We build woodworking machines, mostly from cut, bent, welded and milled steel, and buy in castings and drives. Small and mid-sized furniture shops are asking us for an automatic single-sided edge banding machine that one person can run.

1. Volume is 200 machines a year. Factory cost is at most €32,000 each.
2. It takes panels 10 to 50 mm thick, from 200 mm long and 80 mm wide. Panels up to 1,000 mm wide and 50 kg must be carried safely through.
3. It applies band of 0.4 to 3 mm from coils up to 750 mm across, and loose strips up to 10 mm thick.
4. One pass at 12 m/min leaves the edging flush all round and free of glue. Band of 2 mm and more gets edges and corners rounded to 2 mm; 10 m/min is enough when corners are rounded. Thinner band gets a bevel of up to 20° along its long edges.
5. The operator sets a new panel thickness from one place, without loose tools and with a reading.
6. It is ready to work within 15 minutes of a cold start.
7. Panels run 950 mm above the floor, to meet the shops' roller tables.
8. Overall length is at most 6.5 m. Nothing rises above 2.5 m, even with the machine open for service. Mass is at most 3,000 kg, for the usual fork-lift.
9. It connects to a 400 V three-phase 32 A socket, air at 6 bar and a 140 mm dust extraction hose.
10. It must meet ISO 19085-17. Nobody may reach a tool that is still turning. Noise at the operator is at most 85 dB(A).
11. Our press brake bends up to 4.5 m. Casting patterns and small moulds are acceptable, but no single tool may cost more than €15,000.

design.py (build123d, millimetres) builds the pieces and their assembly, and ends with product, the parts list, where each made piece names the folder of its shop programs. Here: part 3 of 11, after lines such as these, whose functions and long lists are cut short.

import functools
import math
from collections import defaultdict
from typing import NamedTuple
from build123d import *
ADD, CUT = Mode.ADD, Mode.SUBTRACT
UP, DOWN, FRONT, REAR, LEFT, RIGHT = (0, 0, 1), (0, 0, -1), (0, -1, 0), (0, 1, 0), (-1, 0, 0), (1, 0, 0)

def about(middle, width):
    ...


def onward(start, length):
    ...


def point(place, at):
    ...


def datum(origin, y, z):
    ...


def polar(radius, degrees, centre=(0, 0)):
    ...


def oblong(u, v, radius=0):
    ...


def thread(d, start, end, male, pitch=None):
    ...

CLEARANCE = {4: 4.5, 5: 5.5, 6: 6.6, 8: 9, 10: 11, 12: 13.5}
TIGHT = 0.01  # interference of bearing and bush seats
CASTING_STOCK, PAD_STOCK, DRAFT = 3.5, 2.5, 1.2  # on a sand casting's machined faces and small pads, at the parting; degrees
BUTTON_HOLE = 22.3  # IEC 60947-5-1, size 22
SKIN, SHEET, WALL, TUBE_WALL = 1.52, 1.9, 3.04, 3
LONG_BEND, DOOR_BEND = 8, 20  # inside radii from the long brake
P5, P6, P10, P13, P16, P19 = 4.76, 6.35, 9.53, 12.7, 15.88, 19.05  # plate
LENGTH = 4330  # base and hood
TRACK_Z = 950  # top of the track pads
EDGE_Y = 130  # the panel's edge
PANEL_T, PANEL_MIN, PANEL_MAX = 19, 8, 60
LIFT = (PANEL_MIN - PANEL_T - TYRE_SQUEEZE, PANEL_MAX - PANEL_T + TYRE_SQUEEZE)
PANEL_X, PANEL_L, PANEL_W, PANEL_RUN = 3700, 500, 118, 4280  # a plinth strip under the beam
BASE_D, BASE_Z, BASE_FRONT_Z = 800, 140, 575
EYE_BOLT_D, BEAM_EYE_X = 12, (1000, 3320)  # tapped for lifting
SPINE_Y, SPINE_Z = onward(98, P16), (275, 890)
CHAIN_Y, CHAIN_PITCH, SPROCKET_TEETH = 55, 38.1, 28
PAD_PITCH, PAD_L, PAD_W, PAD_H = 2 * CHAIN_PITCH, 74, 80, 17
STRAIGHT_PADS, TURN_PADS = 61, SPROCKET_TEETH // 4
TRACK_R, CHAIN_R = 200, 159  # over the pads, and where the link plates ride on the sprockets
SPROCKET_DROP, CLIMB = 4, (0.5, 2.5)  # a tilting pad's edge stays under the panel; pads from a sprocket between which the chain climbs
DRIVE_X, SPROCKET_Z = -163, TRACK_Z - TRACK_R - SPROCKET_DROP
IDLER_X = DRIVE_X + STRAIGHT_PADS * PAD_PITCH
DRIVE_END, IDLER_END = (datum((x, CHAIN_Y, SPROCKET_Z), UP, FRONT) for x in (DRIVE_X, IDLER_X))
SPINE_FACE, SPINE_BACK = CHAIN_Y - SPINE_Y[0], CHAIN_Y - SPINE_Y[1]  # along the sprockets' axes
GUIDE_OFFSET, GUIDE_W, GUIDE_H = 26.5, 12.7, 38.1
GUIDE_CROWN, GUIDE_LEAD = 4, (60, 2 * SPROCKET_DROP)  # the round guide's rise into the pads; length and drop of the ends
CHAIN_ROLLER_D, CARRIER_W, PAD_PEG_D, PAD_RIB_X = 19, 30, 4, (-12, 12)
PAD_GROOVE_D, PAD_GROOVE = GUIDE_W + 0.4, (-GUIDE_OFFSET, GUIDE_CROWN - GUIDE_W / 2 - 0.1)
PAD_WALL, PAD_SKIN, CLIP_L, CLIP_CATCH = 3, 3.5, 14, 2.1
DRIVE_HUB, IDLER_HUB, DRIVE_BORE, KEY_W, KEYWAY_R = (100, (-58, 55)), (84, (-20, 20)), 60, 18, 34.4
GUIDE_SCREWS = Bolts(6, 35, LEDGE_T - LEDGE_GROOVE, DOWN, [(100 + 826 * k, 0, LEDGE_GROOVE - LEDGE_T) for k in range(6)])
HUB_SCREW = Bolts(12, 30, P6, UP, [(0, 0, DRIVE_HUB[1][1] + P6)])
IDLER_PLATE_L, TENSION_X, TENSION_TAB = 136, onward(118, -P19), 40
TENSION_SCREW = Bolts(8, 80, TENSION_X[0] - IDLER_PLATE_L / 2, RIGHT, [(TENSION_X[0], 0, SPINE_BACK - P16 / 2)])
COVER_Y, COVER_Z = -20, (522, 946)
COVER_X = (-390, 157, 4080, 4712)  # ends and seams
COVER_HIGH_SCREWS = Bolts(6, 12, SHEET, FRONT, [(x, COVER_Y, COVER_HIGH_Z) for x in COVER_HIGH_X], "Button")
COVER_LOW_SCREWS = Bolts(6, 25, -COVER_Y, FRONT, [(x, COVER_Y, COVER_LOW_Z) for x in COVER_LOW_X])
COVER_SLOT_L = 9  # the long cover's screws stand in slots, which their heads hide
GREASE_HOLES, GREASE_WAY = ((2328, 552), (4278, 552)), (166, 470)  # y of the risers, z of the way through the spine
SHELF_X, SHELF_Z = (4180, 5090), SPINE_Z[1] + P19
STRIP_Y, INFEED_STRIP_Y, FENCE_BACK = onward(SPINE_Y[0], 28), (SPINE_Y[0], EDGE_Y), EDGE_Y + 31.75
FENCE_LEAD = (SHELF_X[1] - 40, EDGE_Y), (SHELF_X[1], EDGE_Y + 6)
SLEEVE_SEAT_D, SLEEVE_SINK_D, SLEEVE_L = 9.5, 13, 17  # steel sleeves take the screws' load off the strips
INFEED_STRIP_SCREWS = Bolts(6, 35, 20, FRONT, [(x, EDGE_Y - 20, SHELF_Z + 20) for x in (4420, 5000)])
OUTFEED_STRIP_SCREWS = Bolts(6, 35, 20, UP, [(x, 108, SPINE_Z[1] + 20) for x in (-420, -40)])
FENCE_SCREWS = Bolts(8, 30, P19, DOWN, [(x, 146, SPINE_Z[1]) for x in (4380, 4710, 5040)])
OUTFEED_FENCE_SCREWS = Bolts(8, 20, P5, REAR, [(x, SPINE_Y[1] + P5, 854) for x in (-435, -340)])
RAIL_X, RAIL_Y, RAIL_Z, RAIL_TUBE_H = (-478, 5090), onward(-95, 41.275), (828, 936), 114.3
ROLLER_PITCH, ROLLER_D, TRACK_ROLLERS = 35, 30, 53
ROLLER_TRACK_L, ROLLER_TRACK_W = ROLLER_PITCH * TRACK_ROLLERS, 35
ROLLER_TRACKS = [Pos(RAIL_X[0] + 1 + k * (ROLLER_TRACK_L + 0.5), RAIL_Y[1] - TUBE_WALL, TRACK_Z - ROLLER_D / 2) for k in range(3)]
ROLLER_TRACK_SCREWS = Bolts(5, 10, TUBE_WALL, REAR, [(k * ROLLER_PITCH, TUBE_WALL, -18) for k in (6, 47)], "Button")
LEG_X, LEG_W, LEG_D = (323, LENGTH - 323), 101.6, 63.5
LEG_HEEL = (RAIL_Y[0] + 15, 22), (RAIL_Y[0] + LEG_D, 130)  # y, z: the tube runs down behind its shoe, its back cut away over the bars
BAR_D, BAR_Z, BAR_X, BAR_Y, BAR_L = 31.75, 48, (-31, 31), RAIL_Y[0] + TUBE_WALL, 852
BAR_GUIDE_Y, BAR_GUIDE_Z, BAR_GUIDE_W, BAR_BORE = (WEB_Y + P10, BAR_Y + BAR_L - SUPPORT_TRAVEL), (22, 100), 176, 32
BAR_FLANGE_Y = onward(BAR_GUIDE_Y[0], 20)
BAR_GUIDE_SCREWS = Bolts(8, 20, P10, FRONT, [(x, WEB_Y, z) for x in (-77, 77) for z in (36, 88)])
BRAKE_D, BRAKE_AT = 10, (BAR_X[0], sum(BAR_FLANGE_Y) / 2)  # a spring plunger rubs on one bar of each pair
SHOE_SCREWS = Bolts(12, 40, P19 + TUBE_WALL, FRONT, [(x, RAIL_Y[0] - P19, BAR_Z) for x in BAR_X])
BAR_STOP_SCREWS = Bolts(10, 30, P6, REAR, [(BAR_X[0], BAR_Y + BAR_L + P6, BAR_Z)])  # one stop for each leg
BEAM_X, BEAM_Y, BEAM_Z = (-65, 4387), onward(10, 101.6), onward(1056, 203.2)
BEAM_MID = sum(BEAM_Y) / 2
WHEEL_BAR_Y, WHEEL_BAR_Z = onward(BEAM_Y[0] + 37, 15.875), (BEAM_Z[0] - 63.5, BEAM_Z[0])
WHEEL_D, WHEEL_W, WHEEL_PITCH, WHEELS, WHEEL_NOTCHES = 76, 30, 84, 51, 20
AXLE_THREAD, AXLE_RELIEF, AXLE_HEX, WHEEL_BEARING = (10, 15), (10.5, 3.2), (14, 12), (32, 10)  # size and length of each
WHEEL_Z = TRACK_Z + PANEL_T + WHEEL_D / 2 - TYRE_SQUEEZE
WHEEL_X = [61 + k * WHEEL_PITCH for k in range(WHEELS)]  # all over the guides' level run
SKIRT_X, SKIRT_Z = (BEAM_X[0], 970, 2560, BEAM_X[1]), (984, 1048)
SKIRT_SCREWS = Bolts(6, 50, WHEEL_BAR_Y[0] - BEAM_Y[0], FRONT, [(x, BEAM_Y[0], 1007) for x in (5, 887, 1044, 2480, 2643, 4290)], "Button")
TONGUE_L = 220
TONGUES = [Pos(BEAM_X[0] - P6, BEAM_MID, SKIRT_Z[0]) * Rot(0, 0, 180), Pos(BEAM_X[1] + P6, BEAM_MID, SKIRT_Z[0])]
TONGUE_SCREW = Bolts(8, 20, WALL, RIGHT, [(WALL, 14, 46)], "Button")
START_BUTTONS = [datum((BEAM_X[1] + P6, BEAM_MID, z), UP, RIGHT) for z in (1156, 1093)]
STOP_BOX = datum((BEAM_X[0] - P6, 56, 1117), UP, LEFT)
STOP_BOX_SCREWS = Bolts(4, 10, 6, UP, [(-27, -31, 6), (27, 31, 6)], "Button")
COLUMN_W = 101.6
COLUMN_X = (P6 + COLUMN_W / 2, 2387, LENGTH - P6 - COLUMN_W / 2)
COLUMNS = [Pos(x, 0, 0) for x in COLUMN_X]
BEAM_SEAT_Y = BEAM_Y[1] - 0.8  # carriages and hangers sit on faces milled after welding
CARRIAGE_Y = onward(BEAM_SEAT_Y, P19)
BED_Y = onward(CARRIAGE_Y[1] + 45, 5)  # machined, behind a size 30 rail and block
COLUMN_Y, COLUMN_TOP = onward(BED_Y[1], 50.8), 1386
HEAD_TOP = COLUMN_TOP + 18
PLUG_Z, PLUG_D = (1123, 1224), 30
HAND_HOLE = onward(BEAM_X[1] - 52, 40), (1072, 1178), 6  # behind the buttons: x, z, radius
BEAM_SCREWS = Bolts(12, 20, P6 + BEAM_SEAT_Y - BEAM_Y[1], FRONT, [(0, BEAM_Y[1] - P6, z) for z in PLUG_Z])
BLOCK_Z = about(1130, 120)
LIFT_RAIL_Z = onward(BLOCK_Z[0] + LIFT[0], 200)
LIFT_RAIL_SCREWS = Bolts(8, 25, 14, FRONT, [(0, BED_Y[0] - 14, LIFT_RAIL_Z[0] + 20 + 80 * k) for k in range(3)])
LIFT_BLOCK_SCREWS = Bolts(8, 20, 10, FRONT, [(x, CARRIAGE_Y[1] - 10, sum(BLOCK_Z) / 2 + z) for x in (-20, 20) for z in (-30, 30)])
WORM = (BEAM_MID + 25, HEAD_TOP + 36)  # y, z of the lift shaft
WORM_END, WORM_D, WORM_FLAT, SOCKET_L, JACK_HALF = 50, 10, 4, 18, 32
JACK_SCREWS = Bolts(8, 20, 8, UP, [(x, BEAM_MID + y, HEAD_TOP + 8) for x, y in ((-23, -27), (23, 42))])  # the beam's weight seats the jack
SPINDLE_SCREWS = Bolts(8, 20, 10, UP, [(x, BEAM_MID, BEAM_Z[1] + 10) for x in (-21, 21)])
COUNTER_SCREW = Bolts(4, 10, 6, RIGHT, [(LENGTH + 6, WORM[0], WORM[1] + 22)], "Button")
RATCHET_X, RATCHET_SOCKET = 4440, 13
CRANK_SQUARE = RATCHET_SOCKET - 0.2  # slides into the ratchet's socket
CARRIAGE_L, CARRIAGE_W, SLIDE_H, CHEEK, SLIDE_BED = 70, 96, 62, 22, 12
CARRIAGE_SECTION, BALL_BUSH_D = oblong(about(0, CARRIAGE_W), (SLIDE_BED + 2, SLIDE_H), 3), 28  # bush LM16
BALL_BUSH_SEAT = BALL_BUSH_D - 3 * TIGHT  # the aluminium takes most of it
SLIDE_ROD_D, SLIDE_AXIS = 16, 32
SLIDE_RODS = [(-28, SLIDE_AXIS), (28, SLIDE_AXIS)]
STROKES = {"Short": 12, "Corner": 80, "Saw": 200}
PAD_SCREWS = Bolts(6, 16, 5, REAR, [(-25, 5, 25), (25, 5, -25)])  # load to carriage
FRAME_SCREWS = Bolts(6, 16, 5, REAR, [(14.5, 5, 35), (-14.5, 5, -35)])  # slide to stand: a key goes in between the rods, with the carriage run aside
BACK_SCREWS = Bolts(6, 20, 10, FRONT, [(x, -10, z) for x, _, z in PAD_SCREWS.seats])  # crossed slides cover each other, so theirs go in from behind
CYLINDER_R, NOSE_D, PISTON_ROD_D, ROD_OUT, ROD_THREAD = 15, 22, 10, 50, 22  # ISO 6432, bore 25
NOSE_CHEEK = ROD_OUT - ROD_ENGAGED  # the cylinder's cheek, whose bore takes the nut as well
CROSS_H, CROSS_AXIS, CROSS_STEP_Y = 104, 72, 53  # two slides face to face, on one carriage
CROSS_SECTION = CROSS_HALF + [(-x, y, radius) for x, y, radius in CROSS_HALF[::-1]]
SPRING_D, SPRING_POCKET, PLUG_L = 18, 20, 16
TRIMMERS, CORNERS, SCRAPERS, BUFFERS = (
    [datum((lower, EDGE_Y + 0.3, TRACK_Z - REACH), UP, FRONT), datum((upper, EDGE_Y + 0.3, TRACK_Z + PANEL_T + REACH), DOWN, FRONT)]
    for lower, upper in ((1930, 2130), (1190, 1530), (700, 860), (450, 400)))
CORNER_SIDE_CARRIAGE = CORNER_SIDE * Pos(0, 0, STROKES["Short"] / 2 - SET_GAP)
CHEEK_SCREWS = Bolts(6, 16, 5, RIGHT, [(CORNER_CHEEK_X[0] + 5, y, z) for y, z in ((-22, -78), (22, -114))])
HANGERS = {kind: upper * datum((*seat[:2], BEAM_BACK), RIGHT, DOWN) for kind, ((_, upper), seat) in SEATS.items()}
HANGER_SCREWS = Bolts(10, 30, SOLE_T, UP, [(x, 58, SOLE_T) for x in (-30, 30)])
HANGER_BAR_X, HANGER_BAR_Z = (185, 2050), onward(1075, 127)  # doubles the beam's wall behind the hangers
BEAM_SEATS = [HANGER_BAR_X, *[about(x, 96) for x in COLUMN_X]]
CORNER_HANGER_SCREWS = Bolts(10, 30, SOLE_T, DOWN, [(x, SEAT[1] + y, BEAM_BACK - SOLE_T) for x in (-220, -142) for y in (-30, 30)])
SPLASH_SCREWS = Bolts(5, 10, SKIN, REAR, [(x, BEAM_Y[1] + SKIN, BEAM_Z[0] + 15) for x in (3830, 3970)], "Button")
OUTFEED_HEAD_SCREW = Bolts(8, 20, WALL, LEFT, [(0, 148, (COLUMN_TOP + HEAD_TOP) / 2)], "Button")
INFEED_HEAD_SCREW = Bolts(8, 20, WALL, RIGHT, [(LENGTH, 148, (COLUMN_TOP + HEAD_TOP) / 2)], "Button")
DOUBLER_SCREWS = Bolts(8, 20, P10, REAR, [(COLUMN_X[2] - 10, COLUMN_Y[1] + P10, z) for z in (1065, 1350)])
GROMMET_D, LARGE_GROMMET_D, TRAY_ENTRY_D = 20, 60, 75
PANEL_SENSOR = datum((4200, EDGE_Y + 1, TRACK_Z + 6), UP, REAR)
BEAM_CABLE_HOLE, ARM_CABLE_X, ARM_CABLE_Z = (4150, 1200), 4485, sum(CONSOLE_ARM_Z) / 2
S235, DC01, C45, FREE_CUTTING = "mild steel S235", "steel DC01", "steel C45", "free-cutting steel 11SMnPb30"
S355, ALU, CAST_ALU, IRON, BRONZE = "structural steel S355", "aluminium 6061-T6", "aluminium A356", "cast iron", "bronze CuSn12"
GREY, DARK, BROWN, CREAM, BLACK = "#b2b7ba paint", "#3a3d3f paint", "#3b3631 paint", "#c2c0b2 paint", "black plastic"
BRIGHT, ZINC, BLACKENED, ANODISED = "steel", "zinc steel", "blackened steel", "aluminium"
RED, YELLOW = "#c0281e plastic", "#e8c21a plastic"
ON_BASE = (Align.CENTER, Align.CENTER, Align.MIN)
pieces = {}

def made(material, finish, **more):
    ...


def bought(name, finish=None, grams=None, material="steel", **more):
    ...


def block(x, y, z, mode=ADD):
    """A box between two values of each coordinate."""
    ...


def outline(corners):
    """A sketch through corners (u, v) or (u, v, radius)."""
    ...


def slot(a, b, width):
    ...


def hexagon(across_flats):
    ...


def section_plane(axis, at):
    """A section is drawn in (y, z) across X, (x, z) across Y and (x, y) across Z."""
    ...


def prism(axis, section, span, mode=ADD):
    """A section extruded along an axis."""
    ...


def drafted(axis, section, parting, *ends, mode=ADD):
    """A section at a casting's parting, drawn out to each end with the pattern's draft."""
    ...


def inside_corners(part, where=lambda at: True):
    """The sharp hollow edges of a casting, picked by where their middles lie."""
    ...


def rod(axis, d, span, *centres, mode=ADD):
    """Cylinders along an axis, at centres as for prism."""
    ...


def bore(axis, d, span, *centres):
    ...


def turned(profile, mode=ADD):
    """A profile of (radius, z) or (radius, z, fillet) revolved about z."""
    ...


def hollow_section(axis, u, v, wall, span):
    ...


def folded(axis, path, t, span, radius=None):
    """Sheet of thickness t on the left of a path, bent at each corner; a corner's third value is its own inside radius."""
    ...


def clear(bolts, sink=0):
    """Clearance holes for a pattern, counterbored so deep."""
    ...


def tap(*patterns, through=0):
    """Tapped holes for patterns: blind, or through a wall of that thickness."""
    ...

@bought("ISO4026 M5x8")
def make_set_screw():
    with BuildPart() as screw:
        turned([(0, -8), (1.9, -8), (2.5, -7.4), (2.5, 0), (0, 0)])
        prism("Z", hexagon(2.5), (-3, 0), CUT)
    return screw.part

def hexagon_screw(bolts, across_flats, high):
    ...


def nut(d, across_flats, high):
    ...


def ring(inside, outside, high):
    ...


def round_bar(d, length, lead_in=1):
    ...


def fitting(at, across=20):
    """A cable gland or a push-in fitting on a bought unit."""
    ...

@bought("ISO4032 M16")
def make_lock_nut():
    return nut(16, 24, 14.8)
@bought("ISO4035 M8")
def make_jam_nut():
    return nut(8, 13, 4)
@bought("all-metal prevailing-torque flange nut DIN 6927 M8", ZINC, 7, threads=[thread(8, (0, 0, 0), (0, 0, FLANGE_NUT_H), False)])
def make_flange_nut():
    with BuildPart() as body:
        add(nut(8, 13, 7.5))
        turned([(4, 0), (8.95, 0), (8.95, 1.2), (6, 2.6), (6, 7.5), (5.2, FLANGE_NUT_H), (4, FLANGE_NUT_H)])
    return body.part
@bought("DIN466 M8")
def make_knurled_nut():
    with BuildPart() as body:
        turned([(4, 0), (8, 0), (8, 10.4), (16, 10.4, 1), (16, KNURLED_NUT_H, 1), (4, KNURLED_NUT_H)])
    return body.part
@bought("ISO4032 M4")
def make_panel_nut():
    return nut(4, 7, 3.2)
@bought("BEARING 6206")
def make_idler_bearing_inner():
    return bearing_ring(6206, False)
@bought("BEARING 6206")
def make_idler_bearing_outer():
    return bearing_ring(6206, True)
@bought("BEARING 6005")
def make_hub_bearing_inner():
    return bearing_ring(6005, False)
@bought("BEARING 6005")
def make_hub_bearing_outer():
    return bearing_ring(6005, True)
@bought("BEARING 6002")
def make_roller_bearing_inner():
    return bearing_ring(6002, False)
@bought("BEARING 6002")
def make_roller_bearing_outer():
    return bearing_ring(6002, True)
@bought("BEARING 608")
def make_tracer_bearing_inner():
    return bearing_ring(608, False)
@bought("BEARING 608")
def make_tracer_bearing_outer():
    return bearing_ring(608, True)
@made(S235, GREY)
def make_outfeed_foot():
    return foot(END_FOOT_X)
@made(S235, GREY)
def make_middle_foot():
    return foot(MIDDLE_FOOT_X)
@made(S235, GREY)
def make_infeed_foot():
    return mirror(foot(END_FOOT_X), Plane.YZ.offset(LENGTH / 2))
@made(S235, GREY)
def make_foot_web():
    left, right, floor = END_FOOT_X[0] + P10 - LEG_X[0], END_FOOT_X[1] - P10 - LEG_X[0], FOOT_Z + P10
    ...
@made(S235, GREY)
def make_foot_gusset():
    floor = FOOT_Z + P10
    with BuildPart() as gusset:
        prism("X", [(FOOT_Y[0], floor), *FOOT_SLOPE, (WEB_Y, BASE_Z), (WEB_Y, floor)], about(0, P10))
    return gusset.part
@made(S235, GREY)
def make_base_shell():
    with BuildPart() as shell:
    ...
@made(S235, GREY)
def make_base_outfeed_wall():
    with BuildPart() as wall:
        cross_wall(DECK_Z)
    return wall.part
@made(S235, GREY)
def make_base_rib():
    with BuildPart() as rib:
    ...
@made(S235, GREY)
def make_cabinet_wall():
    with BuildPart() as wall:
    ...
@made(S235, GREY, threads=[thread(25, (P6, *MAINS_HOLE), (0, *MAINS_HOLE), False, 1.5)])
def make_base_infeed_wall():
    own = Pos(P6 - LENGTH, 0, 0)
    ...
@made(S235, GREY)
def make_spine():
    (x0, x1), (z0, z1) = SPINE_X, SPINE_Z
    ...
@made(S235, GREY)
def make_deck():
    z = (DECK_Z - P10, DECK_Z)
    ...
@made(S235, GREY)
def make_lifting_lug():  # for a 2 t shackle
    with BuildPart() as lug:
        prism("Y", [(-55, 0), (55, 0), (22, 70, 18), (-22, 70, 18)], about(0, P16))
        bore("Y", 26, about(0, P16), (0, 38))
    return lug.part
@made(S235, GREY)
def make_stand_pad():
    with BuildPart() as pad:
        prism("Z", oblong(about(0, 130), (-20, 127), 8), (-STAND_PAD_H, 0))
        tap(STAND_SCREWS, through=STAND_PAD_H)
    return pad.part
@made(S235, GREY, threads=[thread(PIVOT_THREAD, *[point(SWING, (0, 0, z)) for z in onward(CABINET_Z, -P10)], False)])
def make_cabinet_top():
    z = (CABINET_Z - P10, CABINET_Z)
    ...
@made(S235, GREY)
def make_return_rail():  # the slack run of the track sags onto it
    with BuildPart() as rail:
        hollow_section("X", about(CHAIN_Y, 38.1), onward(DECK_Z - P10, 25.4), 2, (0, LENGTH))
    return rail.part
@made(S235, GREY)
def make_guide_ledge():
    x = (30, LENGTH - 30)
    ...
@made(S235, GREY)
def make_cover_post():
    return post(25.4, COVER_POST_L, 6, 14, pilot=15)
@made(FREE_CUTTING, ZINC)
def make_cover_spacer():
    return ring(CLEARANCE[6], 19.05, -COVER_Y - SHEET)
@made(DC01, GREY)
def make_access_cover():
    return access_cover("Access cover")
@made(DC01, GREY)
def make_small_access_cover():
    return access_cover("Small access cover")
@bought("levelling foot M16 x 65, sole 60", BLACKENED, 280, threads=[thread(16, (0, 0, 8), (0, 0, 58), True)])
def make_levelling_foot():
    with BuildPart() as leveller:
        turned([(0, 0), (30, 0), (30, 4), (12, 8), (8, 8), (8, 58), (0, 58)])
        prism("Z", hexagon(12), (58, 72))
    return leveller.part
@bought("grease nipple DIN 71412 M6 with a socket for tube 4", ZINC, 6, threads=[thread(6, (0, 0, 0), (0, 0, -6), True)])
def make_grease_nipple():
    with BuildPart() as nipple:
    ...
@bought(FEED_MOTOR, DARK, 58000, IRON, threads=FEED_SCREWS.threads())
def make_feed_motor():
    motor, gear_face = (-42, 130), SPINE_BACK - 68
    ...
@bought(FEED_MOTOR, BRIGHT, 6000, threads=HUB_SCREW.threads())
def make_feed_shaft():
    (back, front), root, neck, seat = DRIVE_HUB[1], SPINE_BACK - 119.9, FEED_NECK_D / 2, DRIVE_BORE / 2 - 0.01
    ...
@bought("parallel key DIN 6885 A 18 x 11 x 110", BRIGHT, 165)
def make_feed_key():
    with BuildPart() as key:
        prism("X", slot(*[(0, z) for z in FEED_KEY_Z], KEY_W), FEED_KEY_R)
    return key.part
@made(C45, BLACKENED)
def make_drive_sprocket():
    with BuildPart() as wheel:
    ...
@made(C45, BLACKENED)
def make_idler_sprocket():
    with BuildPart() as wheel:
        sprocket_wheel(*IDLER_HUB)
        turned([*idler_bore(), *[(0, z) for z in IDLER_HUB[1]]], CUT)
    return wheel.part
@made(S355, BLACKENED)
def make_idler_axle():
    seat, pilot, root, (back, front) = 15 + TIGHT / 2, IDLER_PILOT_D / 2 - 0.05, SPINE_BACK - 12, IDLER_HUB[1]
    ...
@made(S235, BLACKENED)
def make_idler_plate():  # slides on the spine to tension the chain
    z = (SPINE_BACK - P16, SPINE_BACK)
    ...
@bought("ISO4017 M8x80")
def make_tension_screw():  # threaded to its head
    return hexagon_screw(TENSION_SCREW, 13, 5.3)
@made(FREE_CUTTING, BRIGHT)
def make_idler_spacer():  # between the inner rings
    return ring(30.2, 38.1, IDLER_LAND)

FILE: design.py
@made(S235, GREY)
def make_tension_block():
    with BuildPart() as lug:
        block(TENSION_X, about(0, 76), onward(SPINE_BACK, -20))
        fillet(lug.edges().filter_by(Axis.X).group_by(Axis.Z)[0], 3)
        block(TENSION_X, about(0, TENSION_TAB), (SPINE_BACK, SPINE_FACE))
        clear(TENSION_SCREW)
    return lug.part


@made(S235, ZINC)
def make_end_washer():
    return ring(11, 39, P6)


@made(S235, ZINC)
def make_hub_washer():
    return ring(CLEARANCE[12], DRIVE_BORE + 16, P6)


@bought("ISO4017 M12x30")
def make_hub_screw():
    return hexagon_screw(HUB_SCREW, 18, 7.5)


def chain_rise(pads):
    """How far the upper run has climbed toward the guides, so many pads from the drive sprocket."""
    (foot, crest), from_sprocket = CLIMB, min(pads, STRAIGHT_PADS - pads)
    return SPROCKET_DROP * min(max((from_sprocket - foot) / (crest - foot), 0), 1)


def pad_seats():
    """Where the pads lie on the chain: along the upper and the lower run, and round each sprocket."""
    seat = Pos(0, 0, TRACK_R - PAD_H)
    line = [Pos(DRIVE_X + k * PAD_PITCH, CHAIN_Y, SPROCKET_Z) for k in range(STRAIGHT_PADS + 1)]
    upper = [at * seat * Pos(0, 0, chain_rise(k)) * Rot(0, math.degrees(math.atan2(chain_rise(k - 0.5) - chain_rise(k + 0.5), PAD_PITCH)), 0) for k, at in enumerate(line)]
    turns = [Pos(x, CHAIN_Y, SPROCKET_Z) * Rot(0, sense * k * 180 / TURN_PADS, 0) * seat for x, sense in ((DRIVE_X, -1), (IDLER_X, 1)) for k in range(1, TURN_PADS)]
    return upper, [at * Rot(0, 180, 0) * seat for at in line], turns


@bought("conveyor roller chain, pitch 38.1, 272 links, with pad carriers", BLACKENED, 32000)
def make_track_chain():  # its link plates are one band
    span, step, outer = IDLER_X - DRIVE_X, 180 / TURN_PADS, TRACK_R - PAD_H

    def upper_run(r):
        return [(k * PAD_PITCH, r + chain_rise(k)) for k in (*[STRAIGHT_PADS - pads for pads in CLIMB], *CLIMB[::-1])]

    def carriers(r):
        corner = r / math.cos(math.radians(step / 2))
        return [polar(corner, start + step * (k + 0.5), (x, 0)) for x, start in ((0, 90), (span, -90)) for k in range(TURN_PADS)] + upper_run(r)
    with BuildPart() as chain:
        prism("Z", carriers(outer), about(0, CARRIER_W))
        for side in (-1, 1):
            prism("Z", carriers(outer - 2), (side * 12, side * CARRIER_W / 2), CUT)
        for r, wide in ((CHAIN_R + 21, 16), (CHAIN_R, 24)):
            for inside in (slot((0, 0), (span, 0), 2 * r), upper_run(r)):
                prism("Z", inside, about(0, wide), CUT)
        rod("Z", CHAIN_ROLLER_D, (-8, 8), *[(k * CHAIN_PITCH, y) for k in range(4, 2 * STRAIGHT_PADS - 3) for y in (-CHAIN_R - 10.5, CHAIN_R + 10.5 + chain_rise(k / 2))])
        with Locations(*[DRIVE_END.inverse() * at * Pos(PAD_RIB_X[0], 0, 0) for run in pad_seats() for at in run]):
            Cylinder(PAD_PEG_D / 2 + 0.1, 5, mode=CUT)
    return chain.part


def clip_windows():
    """The openings over the barbs of a pad's clips."""
    with BuildPart() as windows:
        with BuildSketch(Plane.XY.offset(-CLIP_CATCH)):
            with GridLocations(0, CARRIER_W + 0.2 - 4, 1, 2):
                Rectangle(CLIP_L + 1, 4)
        extrude(amount=CLIP_CATCH + PAD_H, taper=-1)
    return windows.part


@bought("snap-on conveyor chain pad 74 x 80, polyamide with a vulcanised friction top", "#e4e6e5 plastic", 60, "PA6-GF30")
def make_track_pad():  # its rubber tread grips the panel
    under, grip = PAD_H - PAD_SKIN, CARRIER_W / 2 + 0.1
    ribs_x, ribs_y = sorted((*about(0, PAD_L - PAD_WALL), *PAD_RIB_X)), sorted((*about(0, PAD_W - PAD_WALL), -GUIDE_OFFSET, GUIDE_OFFSET))
    with BuildPart() as clip:
        prism("X", [(grip - 0.5, under), (grip - 0.5, -CLIP_CATCH - 0.5), (grip + 0.6, -5), (grip + 2, -5), (grip + 2.7, under)], about(0, CLIP_L))
        prism("Y", [(-CLIP_L / 2, under), (0.5 - CLIP_L / 2, -5), (CLIP_L / 2 - 0.5, -5), (CLIP_L / 2, under)], (0, PAD_W), Mode.INTERSECT)
    with BuildPart() as pad:
        extrude(outline(oblong(about(0, PAD_L), about(0, PAD_W), 3)), PAD_H, taper=1)
        for x0, x1 in zip(ribs_x, ribs_x[1:]):
            for y0, y1 in zip(ribs_y, ribs_y[1:]):
                cell = oblong((x0 + PAD_WALL / 2, x1 - PAD_WALL / 2), (y0 + PAD_WALL / 2, y1 - PAD_WALL / 2), 1)
                extrude(outline(cell), under, taper=0.6, mode=CUT)
        add([clip.part, mirror(clip.part, Plane.XZ, Mode.PRIVATE)])
        with Locations((PAD_RIB_X[0], 0, -2)):  # the chain pulls the pad by this peg
            Cone(PAD_PEG_D / 2, PAD_PEG_D / 2 + 0.2, under + 2, align=ON_BASE)
        add(clip_windows(), mode=CUT)
        bore("X", PAD_GROOVE_D, about(0, PAD_L), PAD_GROOVE)
        tread = [(-1.2, PAD_H), (-0.8, PAD_H - 1), (0.8, PAD_H - 1), (1.2, PAD_H)]
        for x in (-24, *PAD_RIB_X, 24):
            prism("Y", [(x + u, z) for u, z in tread], about(0, PAD_W), CUT)
    return pad.part


def guide_ends(top):
    """A ramp at each end leads the pads on and off."""
    length, drop = GUIDE_LEAD
    for end, inward in ((0, 1), (LENGTH, -1)):
        prism("Y", [(end, top - drop), (end + 2 * inward * length, top + drop), (end, top + drop)], about(0, GUIDE_W), CUT)
    tap(GUIDE_SCREWS)


@made(C45, BRIGHT)
def make_flat_guide():
    with BuildPart() as guide:
        block((0, LENGTH), about(0, GUIDE_W), (0, GUIDE_H))
        guide_ends(GUIDE_H)
    return guide.part


@made(C45, BRIGHT)
def make_round_guide():  # takes the side thrust
    centre = GUIDE_H + GUIDE_CROWN - GUIDE_W / 2
    with BuildPart() as guide:
        block((0, LENGTH), about(0, GUIDE_W), (0, centre))
        rod("X", GUIDE_W, (0, LENGTH), (0, centre))
        guide_ends(GUIDE_H + GUIDE_CROWN)
    return guide.part


def track_cover(x):
    with BuildPart() as cover:
        folded("X", [(13, COVER_Z[1]), (COVER_Y + 16, COVER_Z[1]), (COVER_Y, COVER_Z[1] - 16), (COVER_Y, COVER_Z[0])], SHEET, x, LONG_BEND)
        clear(COVER_HIGH_SCREWS)
        clear(COVER_LOW_SCREWS)
        bore("Y", 30, onward(COVER_Y, SHEET), *GREASE_HOLES)
    return cover.part

@made(DC01, GREY)
def make_outfeed_cover():
    return track_cover((COVER_X[0], COVER_X[1] - 1))


@made(DC01, GREY)
def make_middle_cover():
    with BuildPart() as cover:
        add(track_cover((COVER_X[1] + 1, COVER_X[2] - 1)))
        with BuildSketch(section_plane("Y", COVER_Y)):
            with Locations(*[(x, z) for x, _, z in COVER_HIGH_SCREWS.seats + COVER_LOW_SCREWS.seats if COVER_X[1] < x < COVER_X[2]]):
                SlotOverall(COVER_SLOT_L, CLEARANCE[COVER_LOW_SCREWS.d])
        extrude(amount=-SHEET, mode=CUT)
    return cover.part


@made(DC01, GREY)
def make_infeed_cover():
    return track_cover((COVER_X[2] + 1, COVER_X[3]))


@made(DC01, GREY)
def make_outfeed_cover_end():  # its floor guards the sprocket from below
    y0, y1, (z0, z1), flap = COVER_Y + SHEET, SPINE_Y[0] - 1, COVER_Z, 14
    with BuildPart() as end:
        folded("Y", [(0, z0 + 20), (0, z0), (COVER_X[3] - LENGTH - 2, z0)], SHEET, (y0, y1))
        prism("X", [(y0, z0 + 20), (flap, z0 + 20), (flap, z1 - 8), (flap - 2, z1 - 8), (flap - 2, z1 - SHEET), (y0 + 17, z1 - SHEET, 2), (y0, z1 - 19, LONG_BEND)], (0, SHEET))
        folded("Y", [(150, z1), (0, z1), (0, z0 + 20)], SHEET, (flap, y1))
    return end.part


@made(DC01, GREY)
def make_infeed_cover_end():
    return mirror(make_outfeed_cover_end(), Plane.YZ)


@made(S235, GREY)
def make_infeed_shelf():
    with BuildPart() as shelf:
        block(SHELF_X, onward(SPINE_Y[0], 63.5), (SPINE_Z[1], SHELF_Z))
        clear(FENCE_SCREWS)
    return shelf.part


def slide_strip(x, y, z0, screws):
    top = TRACK_Z - 0.5
    with BuildPart() as strip:
        prism("Y", [(x[0], z0), (x[1], z0), (x[1], top - 4), (x[1] - 20, top), (x[0], top)], y)
        for d, rise in ((SLEEVE_SEAT_D, 0), (SLEEVE_SINK_D, SLEEVE_L)):
            with Locations(*screws.places(screws.grip - rise)):
                Cylinder(d / 2, top - z0, align=ON_BASE, mode=CUT)
    return strip.part


@made(FREE_CUTTING, ZINC)
def make_strip_sleeve():
    shank, top = SLEEVE_SEAT_D / 2 - 0.1, INFEED_STRIP_SCREWS.grip
    with BuildPart() as sleeve:
        turned([(3.2, 0), (shank - 0.3, 0), (shank, 0.3), (shank, SLEEVE_L), (6.35, SLEEVE_L), (6.35, top), (3.2, top)])
    return sleeve.part


@made("phenolic laminate", "#4a1c18 plastic")
def make_infeed_strip():
    return slide_strip((SHELF_X[0], 5022), INFEED_STRIP_Y, SHELF_Z, INFEED_STRIP_SCREWS)


@made("phenolic laminate", "#4a1c18 plastic")
def make_outfeed_strip():
    return slide_strip((-480, 0), STRIP_Y, SPINE_Z[1], OUTFEED_STRIP_SCREWS)


@made(ALU, ANODISED, threads=[thread(12, point(PANEL_SENSOR, (0, 0, 30)), PANEL_SENSOR.position, False, 1)])
def make_infeed_fence():
    (x0, x1), back = SHELF_X, FENCE_BACK
    with BuildPart() as fence:
        prism("Z", [(x0, EDGE_Y), *FENCE_LEAD, (x1, back), (x0, back)], onward(SHELF_Z, 76.2))
        bore("Y", 12, (EDGE_Y, back), (PANEL_SENSOR.position.X, PANEL_SENSOR.position.Z))
        tap(FENCE_SCREWS, INFEED_STRIP_SCREWS)
    return fence.part


@made(S235, DARK)
def make_outfeed_fence():  # keeps the finished edge off the gear motor
    with BuildPart() as fence:
        folded("X", [(180, 1002), (150, 1002), (150, 888), (SPINE_Y[1], 888), (SPINE_Y[1], 840)], P5, (-455, -215), 6)
        block((-260, -215), onward(SPINE_Y[1], 22), (840, 900), CUT)  # clears the gear motor's flange
        clear(OUTFEED_FENCE_SCREWS)
    return fence.part


@bought("melamine-faced panel 500 x 118 x 19", "#efefea paint", 780, "MDF", prop=True)
def make_panel():
    with BuildPart() as panel:
        block((0, PANEL_L), (-PANEL_W, 0), (0, PANEL_T))
    return panel.part


# ---------------------------------------------------------------- Panel support


@made(S235, GREY)
def make_support_rail():
    with BuildPart() as rail:
        hollow_section("X", RAIL_Y, onward(RAIL_Z[0], RAIL_TUBE_H), TUBE_WALL, RAIL_X)
        block(RAIL_X, RAIL_Y, RAIL_Z, Mode.INTERSECT)
        clear(ROLLER_TRACK_SCREWS.at(*ROLLER_TRACKS))
    return rail.part


@bought("mini roller track 35 x 1855, 53 rollers of 30 at pitch 35", BLACK, 2100)
def make_roller_track():
    with BuildPart() as track:
        block((0, ROLLER_TRACK_L), (-ROLLER_TRACK_W, 0), (-27, -4))
        rod("Y", ROLLER_D, about(-ROLLER_TRACK_W / 2, 27), *[((k + 0.5) * ROLLER_PITCH, 0) for k in range(TRACK_ROLLERS)])
        tap(ROLLER_TRACK_SCREWS)
    return track.part


pieces["Roller track"]["threads"] = ROLLER_TRACK_SCREWS.threads()


@made(S235, GREY)
def make_support_leg():
    (_, sole), (back, _) = LEG_HEEL
    with BuildPart() as leg:
        hollow_section("Z", about(0, LEG_W), (RAIL_Y[0], back), TUBE_WALL, (sole, RAIL_Z[0]))
        prism("X", [*LEG_HEEL, (back, sole)], about(0, LEG_W), CUT)
        clear(SHOE_SCREWS)
    return leg.part


@made(S235, GREY)
def make_support_shoe():
    with BuildPart() as shoe:
        prism("Y", [(-56, 80, 4), (-56, 12, 22), (56, 12, 22), (56, 80, 4)], onward(RAIL_Y[0], -P19))
        clear(SHOE_SCREWS)
    return shoe.part


@made(C45, "chrome")
def make_support_bar():
    with BuildPart() as bar:
        add(round_bar(BAR_D, BAR_L))
        bore("Z", SHOE_SCREWS.d, (0, 27))
        bore("Z", BAR_STOP_SCREWS.d, (BAR_L - 29, BAR_L))
    return bar.part


def bar_guide_casting():
    """A flange and two sleeves with a web between them, parted through the bores."""
    (y0, y1), (z0, z1), stock, sleeve_d, web = BAR_GUIDE_Y, BAR_GUIDE_Z, CASTING_STOCK, 48, 10
    with BuildPart() as casting:
        rod("Y", sleeve_d, (y0, y1 + 2 * stock), *[(x, BAR_Z) for x in BAR_X])
        block(BAR_X, (y0, y1 + 2 * stock), about(BAR_Z, web))
        fillet(casting.edges().filter_by(Axis.Y).filter_by(lambda edge: math.isclose(abs(edge.center().Z - BAR_Z), web / 2)), 4)
        prism("X", [(y1 + stock - 1, z0), (y1 + stock, BAR_Z), (y1 + stock - 2, z1), (y1 + 3 * stock, z1), (y1 + 3 * stock, z0)], about(0, BAR_GUIDE_W), CUT)
        drafted("Z", oblong(about(0, BAR_GUIDE_W), (y0 - stock, BAR_FLANGE_Y[1]), 3), BAR_Z, z0, z1)
        fillet(inside_corners(casting.part), 3)
    return casting.part


def bar_guide_core(x):
    """It leaves a land at each end of a sleeve, and stands out in two prints."""
    y0, y1 = BAR_GUIDE_Y
    with BuildPart() as core:
        turned([(0, y0 - 30), (13.5, y0 - 29), (13.5, y0 + 45), (17.5, y0 + 53), (17.5, y1 - 53), (13.5, y1 - 45), (13.5, y1 + 29), (0, y1 + 30)])
    return datum((x, 0, BAR_Z), UP, REAR) * core.part


@made(IRON, GREY, threads=[thread(BRAKE_D, (*BRAKE_AT, BAR_GUIDE_Z[1]), (*BRAKE_AT, BAR_Z + BAR_BORE / 2), False)])
def make_bar_guide():
    with BuildPart() as guide:
        add(bar_guide_casting())
        add([bar_guide_core(x) for x in BAR_X], mode=CUT)
        block(about(0, 2 * BAR_GUIDE_W), BAR_GUIDE_Y, (0, BASE_Z), Mode.INTERSECT)
        bore("Y", BAR_BORE, BAR_GUIDE_Y, *[(x, BAR_Z) for x in BAR_X])
        bore("Z", BRAKE_D, (BAR_Z, BASE_Z), BRAKE_AT)
        tap(BAR_GUIDE_SCREWS)
    return guide.part


@bought("spring plunger M10 x 35 with an acetal pin, 60 N", BLACKENED, 14, threads=[thread(BRAKE_D, (0, 0, 37), (0, 0, 2), True)])
def make_brake_plunger():
    with BuildPart() as plunger:
        turned([(0, 0), (2.5, 0, 0.5), (2.5, 2), (4.2, 2), (BRAKE_D / 2, 2.8), (BRAKE_D / 2, 37), (0, 37)])
        prism("Z", hexagon(5), (32, 37), CUT)
    return plunger.part


# ---------------------------------------------------------------- Pressure beam and its lift


@made(S235, GREY)
def make_column():
    with BuildPart() as column:
        hollow_section("Z", about(0, COLUMN_W), COLUMN_Y, P6, (BASE_Z + P5, COLUMN_TOP))
        tap(LIFT_RAIL_SCREWS, DOUBLER_SCREWS.at(COLUMNS[2].inverse()))
    return column.part


@made(S235, GREY)
def make_rail_bed():
    with BuildPart() as bed:
        prism("Y", oblong(about(0, 56), LIFT_RAIL_Z, 3), BED_Y)
        tap(LIFT_RAIL_SCREWS)
    return bed.part


@made(S235, GREY)
def make_column_head():
    z = (COLUMN_TOP, HEAD_TOP)
    with BuildPart() as head:
        block(about(0, COLUMN_W + 2 * (P6 - WALL)), (15, COLUMN_Y[1] + 8), z)
        prism("Z", slot((0, 0), (0, BEAM_MID), 22), z, CUT)
        tap(JACK_SCREWS, through=P19)
        tap(OUTFEED_HEAD_SCREW.at(COLUMNS[0].inverse()), INFEED_HEAD_SCREW.at(COLUMNS[2].inverse()))
    return head.part


@made(S235, GREY)
def make_lift_stop():
    with BuildPart() as lug:
        block(about(0, 60), onward(COLUMN_Y[0], -31.75), onward(LIFT_RAIL_Z[0], -P13))
    return lug.part


LIFT_GUIDE = "profile rail guide size 30 x 200 with long square block"


def rail_section(play):
    half = [(14, 0), (14, 8), (10, 12), (10, 15), (14, 19), (14, 26 + play)]
    return [(x + play, BED_Y[0] - h) for x, h in half] + [(-x - play, BED_Y[0] - h) for x, h in half[::-1]]


@bought(LIFT_GUIDE, BRIGHT, 900)
def make_lift_rail():
    with BuildPart() as rail:
        prism("Z", rail_section(0), LIFT_RAIL_Z)
        clear(LIFT_RAIL_SCREWS, 12)
    return rail.part


@bought(LIFT_GUIDE, BRIGHT, 1160, threads=LIFT_BLOCK_SCREWS.threads())
def make_lift_block():
    with BuildPart() as runner:
        block(about(0, 60), (CARRIAGE_Y[1], BED_Y[0] - 6), BLOCK_Z)
        prism("Z", rail_section(0.03), BLOCK_Z, CUT)
        tap(LIFT_BLOCK_SCREWS)
    return runner.part


@made(S235, GREY)
def make_lift_carriage():
    with BuildPart() as plate:
        prism("Y", oblong(about(0, 90), (BLOCK_Z[0], COLUMN_TOP - LIFT[1]), 5), CARRIAGE_Y)
        clear(LIFT_BLOCK_SCREWS, 10)
        tap(BEAM_SCREWS)
    return plate.part


@made(S235, GREY)
def make_beam():
    with BuildPart() as beam:
        hollow_section("X", BEAM_Y, BEAM_Z, P6, BEAM_X)
        for x in BEAM_SEATS:
            block(x, (BEAM_SEAT_Y, BEAM_Y[1]), BEAM_Z, CUT)
        bore("Y", PLUG_D, onward(BEAM_Y[0], P6), *[(x, z) for x in COLUMN_X for z in PLUG_Z])
        prism("Y", oblong(*HAND_HOLE), onward(BEAM_Y[1], -P6), CUT)
        bore("Y", GROMMET_D, onward(BEAM_Y[1], -P6), BEAM_CABLE_HOLE)
        bore("Z", EYE_BOLT_D, onward(BEAM_Z[1], -P6), *[(x, BEAM_MID) for x in BEAM_EYE_X])
        clear(BEAM_SCREWS.at(*COLUMNS))
        tap(SPINDLE_SCREWS.at(*COLUMNS), SPLASH_SCREWS)
        tap(HANGER_SCREWS.at(*HANGERS.values()), CORNER_HANGER_SCREWS.at(CORNERS[1]))
    return beam.part


@made(S235, GREY)
def make_hanger_bar():  # inside the beam; it gives the hangers' screws their length of thread
    with BuildPart() as bar:
        prism("Y", oblong(HANGER_BAR_X, HANGER_BAR_Z, 5), onward(BEAM_Y[1] - P6, -P6))
        tap(HANGER_SCREWS.at(*HANGERS.values()), CORNER_HANGER_SCREWS.at(CORNERS[1]))
    return bar.part


@made(S235, GREY, threads=[thread(AXLE_THREAD[0], (x, WHEEL_BAR_Y[1] - AXLE_RELIEF[1], WHEEL_Z), (x, WHEEL_BAR_Y[0], WHEEL_Z), False) for x in WHEEL_X])
def make_wheel_bar():
    with BuildPart() as bar:
        block((BEAM_X[0] + 15, BEAM_X[1] - 15), WHEEL_BAR_Y, WHEEL_BAR_Z)
        bore("Y", AXLE_THREAD[0], WHEEL_BAR_Y, *[(x, WHEEL_Z) for x in WHEEL_X])
        bore("Y", AXLE_RELIEF[0], onward(WHEEL_BAR_Y[1], -AXLE_RELIEF[1]), *[(x, WHEEL_Z) for x in WHEEL_X])
        tap(SKIRT_SCREWS)
    return bar.part


@made(FREE_CUTTING, ZINC)
def make_skirt_spacer():
    return ring(CLEARANCE[6], 19.05, SKIRT_SCREWS.grip - SHEET)


@made(S235, GREY)
def make_beam_outfeed_cap():
    with BuildPart() as cap:
        prism("X", oblong(BEAM_Y, (SKIRT_Z[0], BEAM_Z[1]), 3), onward(BEAM_X[0], -P6))
        tap(TONGUE_SCREW.at(TONGUES[0]), STOP_BOX_SCREWS.at(STOP_BOX))
    return cap.part


@made(S235, GREY)
def make_beam_infeed_cap():
    with BuildPart() as cap:
        prism("X", oblong(BEAM_Y, (SKIRT_Z[0], BEAM_Z[1]), 3), onward(BEAM_X[1], P6))
        bore("X", BUTTON_HOLE, onward(BEAM_X[1], P6), *[(at.position.Y, at.position.Z) for at in START_BUTTONS])
        tap(TONGUE_SCREW.at(TONGUES[1]))
    return cap.part


@made(DC01, GREY)
def make_tongue():  # covers the nip where the track comes up
    with BuildPart() as tongue:
        folded("Y", [(0, 66), (0, 0), (TONGUE_L, 0)], WALL, about(0, 100))
        fillet(tongue.edges().filter_by(Axis.Z).group_by(Axis.X)[-1], 6)
        clear(TONGUE_SCREW)
    return tongue.part


def skirt(x0, x1):
    with BuildPart() as sheet:
        block((x0 + 1, x1 - 1), onward(BEAM_Y[0], SHEET), SKIRT_Z)
        for x, y, z in SKIRT_SCREWS.seats:
            if x0 < x < x1:
                prism("Y", slot((x - 15, z), (x + 15, z), 7), onward(y, SHEET), CUT)
    return sheet.part


@made(DC01, GREY)
def make_outfeed_skirt():
    return skirt(*SKIRT_X[0:2])


@made(DC01, GREY)
def make_middle_skirt():
    return skirt(*SKIRT_X[1:3])


@made(DC01, GREY)
def make_infeed_skirt():
    return skirt(*SKIRT_X[2:4])


@made(S235, GREY)
def make_notch_cover():  # shuts the end wall's notch above the beam
    with BuildPart() as cover:
        folded("Y", [(0, 83), (0, 0), (17, 0)], SHEET, about(0, 100))
    return cover.part


@bought("blanking plug for a 30 hole", BLACK, 3, "LDPE")
def make_beam_plug():
    with BuildPart() as plug:
        r, barb = PLUG_D / 2 - 0.05, -P6 - 0.1
        turned([(0, 0), (r - 1, 0), (r - 1, -10), (r - 0.4, -10), (r + 0.5, barb), (r, barb), (r, 0), (17.5, 0), (17.5, 2, 1.5), (0, 2)])
    return plug.part


@bought("sealed ball-bearing stud roller 32 x 10, stud M10", BRIGHT, 65, threads=[thread(AXLE_THREAD[0], (0, 0, 0), (0, 0, -AXLE_THREAD[1]), True)])
def make_stud_roller():
    (across, z0), (d, wide) = AXLE_HEX, WHEEL_BEARING
    z1 = z0 + wide
    with BuildPart() as roller:
        rod("Z", AXLE_THREAD[0], (-AXLE_THREAD[1], 0))
        prism("Z", hexagon(across), (0, z0))
        turned([(0, z0), (d / 2, z0), (d / 2, z1), (12.5, z1), (12.5, z1 - 0.6), (9, z1 - 0.6), (9, z1), (6, z1), (6, z1 + 1), (0, z1 + 1)])
        prism("Z", hexagon(6), onward(z1 + 1, -5), CUT)
    return roller.part


@made("rubber PU", "#9a9c9a plastic")
def make_top_wheel():
    r, (near, far) = WHEEL_D / 2, about(WHEEL_W / 2, WHEEL_BEARING[1])
    with BuildPart() as wheel:
        turned([(17, 0), (r - 1, 0), (r, 1), (r, WHEEL_W - 1), (r - 1, WHEEL_W), (16, WHEEL_W), (13.5, far + 3), (13.5, far),
                (15.65, far), (15.65, near), (15.45, near - 1)])  # stretched over its stud roller, behind a bead
        bore("Z", 5, (0, WHEEL_W), *[polar(r, (k + 0.5) * 360 / WHEEL_NOTCHES) for k in range(WHEEL_NOTCHES)])
    return wheel.part


JACK = "worm gearbox screw jack 5 kN, lead screw Tr18x4, 4:1, self-locking"


@bought(JACK, DARK, 1200, CAST_ALU)
def make_jack_case():
    with BuildPart() as case:
        prism("Z", oblong(about(0, 2 * JACK_HALF), (BEAM_MID - 36, BEAM_MID + 51), 5), onward(HEAD_TOP, 62))
        bore("Z", 18.1, onward(HEAD_TOP, 62), (0, BEAM_MID))
        bore("X", 10.1, about(0, 2 * JACK_HALF), WORM)
        bore("X", 30.2, about(0, 24.2), WORM)
        clear(JACK_SCREWS, 60)
    return case.part


@bought(JACK, BRIGHT, 180)
def make_jack_worm():
    with BuildPart() as worm:
        rod("X", WORM_D - 0.02, about(0, 2 * WORM_END), WORM)
        for side in (-1, 1):  # flats for the set screws
            block(about(side * (WORM_END - 8), 10), about(WORM[0], WORM_D), onward(WORM[1] + WORM_FLAT, 2), CUT)
        rod("X", 30, about(0, 24), WORM)
    return worm.part


@bought(JACK, BRIGHT, 600)
def make_jack_spindle():
    with BuildPart() as spindle:
        rod("Z", 60, onward(BEAM_Z[1], 10), (0, BEAM_MID))
        rod("Z", 18, onward(BEAM_Z[1], 204), (0, BEAM_MID))
        clear(SPINDLE_SCREWS)
    return spindle.part


def worm_socket(x, inward):
    """A shaft's end, bored for a jack's worm and tapped for its set screw."""
    bore("X", WORM_D, onward(x, inward * SOCKET_L), WORM)
    bore("Z", 5, onward(WORM[1], 10), (x + inward * 8, WORM[0]))


def link_shaft(a, b):
    x = (a + JACK_HALF + 2, b - JACK_HALF - 2)
    with BuildPart() as shaft:
        rod("X", 19.05, x, WORM)
        worm_socket(x[0], 1)
        worm_socket(x[1], -1)
    return shaft.part


@made(FREE_CUTTING, BRIGHT)
def make_long_link_shaft():
    return link_shaft(*COLUMN_X[:2])


@made(FREE_CUTTING, BRIGHT)
def make_short_link_shaft():
    return link_shaft(*COLUMN_X[1:])


@made(FREE_CUTTING, BLACKENED)
def make_crank_shaft():
    start = COLUMN_X[2] + JACK_HALF + 2
    with BuildPart() as shaft:
        rod("X", 19.05, (start, RATCHET_X), WORM)
        prism("X", oblong(about(WORM[0], CRANK_SQUARE), about(WORM[1], CRANK_SQUARE), 1), onward(RATCHET_X, SOCKET_L))
        worm_socket(start, 1)
    return shaft.part


@bought("mechanical position counter, hollow shaft 20, 1 mm a turn", "#20242e plastic", 110, "PA6")
def make_height_counter():
    y, z = WORM
    with BuildPart() as counter:
        prism("X", oblong(about(y, 52), (z - 31, z + 34), 7), onward(LENGTH, 38))
        block((LENGTH + 14, LENGTH + 28), about(y, 30), (z + 33, z + 34), CUT)  # window
        bore("X", 19.2, onward(LENGTH, 38), WORM)
        clear(COUNTER_SCREW, 32)
    return counter.part


RATCHET = "reversible ratchet with square socket 13"


@bought(RATCHET, "chrome", 420, threads=[thread(5, (RATCHET_X + 9, WORM[0], WORM[1] - 12), (RATCHET_X + 9, WORM[0], WORM[1] - RATCHET_SOCKET / 2), False)])
def make_ratchet():
    (y, z), x = WORM, RATCHET_X + 55
    with BuildPart() as ratchet:
        rod("X", 24, (RATCHET_X, x), WORM)
        rod("X", 36, about(x, 18), WORM)
        rod("Z", 12, (z - 180, z), (x, y))
        block(onward(RATCHET_X, 20), about(y, RATCHET_SOCKET), about(z, RATCHET_SOCKET), CUT)
        bore("Z", 5, onward(z, -12), (RATCHET_X + 9, y))
    return ratchet.part

@bought(RATCHET, BLACK, 50, "PP")
def make_ratchet_grip():
    (y, z), x = WORM, RATCHET_X + 55
    with BuildPart() as grip:
        rod("Z", 27, (z - 200, z - 108), (x, y))
        fillet(grip.edges().filter_by(GeomType.CIRCLE), 6)
        bore("Z", 12, (z - 180, z), (x, y))
    return grip.part


BUTTON_NECK = [(0, -30), (10, -30), (10, -16), (11, -15), (11, 0)]
BUTTON_THREAD = [thread(22, (0, 0, 0), (0, 0, -15), True, 1)]


@bought("ring nut M22x1 for a control device", BLACK, 2, "PA6", threads=[thread(22, (0, 0, 0), (0, 0, 6), False, 1)])
def make_button_nut():
    return nut(22, 27, 6)


def push_button():
    with BuildPart() as button:
        turned([*BUTTON_NECK, (14.5, 0), (14.5, 9, 2), (11, 9), (11, 13, 2), (0, 13)])
    return button.part


@bought("push button 22, red, 24 V 1 NC", RED, 25, "PA6", threads=BUTTON_THREAD)
def make_feed_stop_button():
    return push_button()


@bought("push button 22, green, 24 V 1 NO", "#14794a plastic", 25, "PA6", threads=BUTTON_THREAD)
def make_feed_start_button():
    return push_button()


STOP_STATION, STOP_GLAND = "emergency stop station 72 x 80, 24 V 2 NC, twist release", datum((-36, 0, 15), UP, LEFT)
MUSHROOM = [(14, 0), (14, 20), (20, 22), (20, 40, 6), (0, 42)]


@bought(STOP_STATION, BLACK, 90, "PC")
def make_stop_box():
    with BuildPart() as box:
        prism("Z", oblong(about(0, 72), about(0, 80), 6), (0, 30))
        fitting(STOP_GLAND)
        clear(STOP_BOX_SCREWS, 30)
    return box.part


@bought(STOP_STATION, YELLOW, 50, "PC")
def make_stop_box_lid():
    with BuildPart() as lid:
        prism("Z", oblong(about(0, 72), about(0, 80), 6), (30, 60))
        fillet(lid.edges().group_by(Axis.Z)[-1], 3)
        clear(STOP_BOX_SCREWS, 60)
    return lid.part


@bought(STOP_STATION, RED, 40, "PA6")
def make_stop_box_button():
    with BuildPart() as button:
        turned([(0, 0), *MUSHROOM])
    return button.part


# ---------------------------------------------------------------- Slides


def half_room(size):
    return (CARRIAGE_L + STROKES[size]) / 2


def nose_thread(size, cheek=NOSE_CHEEK):
    return [thread(NOSE_D, (0, SLIDE_AXIS, half_room(size) + cheek), (0, SLIDE_AXIS, half_room(size)), False, 1.5)]


def slide_frame(size, cheek=NOSE_CHEEK):
    room = half_room(size)
    z = (-room - CHEEK, room + cheek)
    with BuildPart() as frame:
        block(about(0, 88.9), (0, 50.8), z)
        block(about(0, CARRIAGE_W), (SLIDE_BED, SLIDE_H), (-room, room), CUT)
        bore("Z", SLIDE_ROD_D - 2 * TIGHT, z, *SLIDE_RODS)
        bore("Z", NOSE_D, onward(room, cheek), (0, SLIDE_AXIS))
        clear(FRAME_SCREWS, 8)
    return frame.part


@made(ALU, ANODISED, threads=nose_thread("Short", CHEEK))
def make_short_slide_frame():
    with BuildPart() as frame:
        add(slide_frame("Short", CHEEK))
        tap(BACK_SCREWS, through=SLIDE_BED)
    return frame.part


@made(ALU, ANODISED, threads=nose_thread("Short"))
def make_pressure_slide_frame():
    return slide_frame("Short")


@made(ALU, ANODISED, threads=nose_thread("Corner"))
def make_corner_slide_frame():
    return slide_frame("Corner")


@made(ALU, ANODISED, threads=nose_thread("Saw"))
def make_saw_slide_frame():
    return slide_frame("Saw")


@bought("hardened guide shaft 16 h6 x 126", "chrome", 200)
def make_short_slide_rod():
    return round_bar(SLIDE_ROD_D, 2 * (half_room("Short") + CHEEK))


@bought("hardened guide shaft 16 h6 x 194", "chrome", 305)
def make_corner_slide_rod():
    return round_bar(SLIDE_ROD_D, 2 * (half_room("Corner") + CHEEK))


@bought("hardened guide shaft 16 h6 x 314", "chrome", 495)
def make_saw_slide_rod():
    return round_bar(SLIDE_ROD_D, 2 * (half_room("Saw") + CHEEK))


@bought("linear ball bush LM16 long, 16 x 28 x 70, sealed", BRIGHT, 145)
def make_ball_bush():
    return ring(SLIDE_ROD_D + 0.04, BALL_BUSH_D, CARRIAGE_L)


@made(ALU, ANODISED, threads=[thread(PISTON_ROD_D, (0, SLIDE_AXIS, CARRIAGE_L / 2), (0, SLIDE_AXIS, 5), False, 1.25)])
def make_carriage():
    z, (along, across) = about(0, CARRIAGE_L), (Pos(0, SLIDE_H, 0) * Rot(0, turn, 0) for turn in (0, 90))
    with BuildPart() as carriage:
        prism("Z", CARRIAGE_SECTION, z)
        bore("Z", BALL_BUSH_SEAT, z, *SLIDE_RODS)
        bore("Z", PISTON_ROD_D, (5, z[1]), (0, SLIDE_AXIS))
        tap(PAD_SCREWS.at(along, across), FRAME_SCREWS.at(across))
    return carriage.part


@made(ALU, ANODISED)
def make_side_carriage():  # of a corner head's sprung slide
    z = about(0, CARRIAGE_L)
    with BuildPart() as carriage:
        prism("Z", CARRIAGE_SECTION, z)
        bore("Z", BALL_BUSH_SEAT, z, *SLIDE_RODS)
        bore("Z", SPRING_D + 1, onward(z[0], SPRING_POCKET), (0, SLIDE_AXIS))
        tap(CHEEK_SCREWS.at(CORNER_SIDE_CARRIAGE.inverse()))
    return carriage.part


@made(ALU, ANODISED)
def make_cross_carriage():
    long, wide = about(0, CARRIAGE_L), about(0, CARRIAGE_W)
    with BuildPart() as carriage:
        prism("Z", CROSS_SECTION, wide)
        for step in zip(long, wide):
            block(wide, (0, CROSS_STEP_Y), step, CUT)
        bore("Z", BALL_BUSH_SEAT, long, *SLIDE_RODS)
        bore("X", BALL_BUSH_SEAT, long, *[(CROSS_AXIS, z) for z, _ in SLIDE_RODS])
        bore("Z", SPRING_D + 1, onward(long[1], -SPRING_POCKET), (0, SLIDE_AXIS))
        bore("X", SPRING_D + 1, onward(long[1], -SPRING_POCKET), (CROSS_AXIS, 0))
    return carriage.part
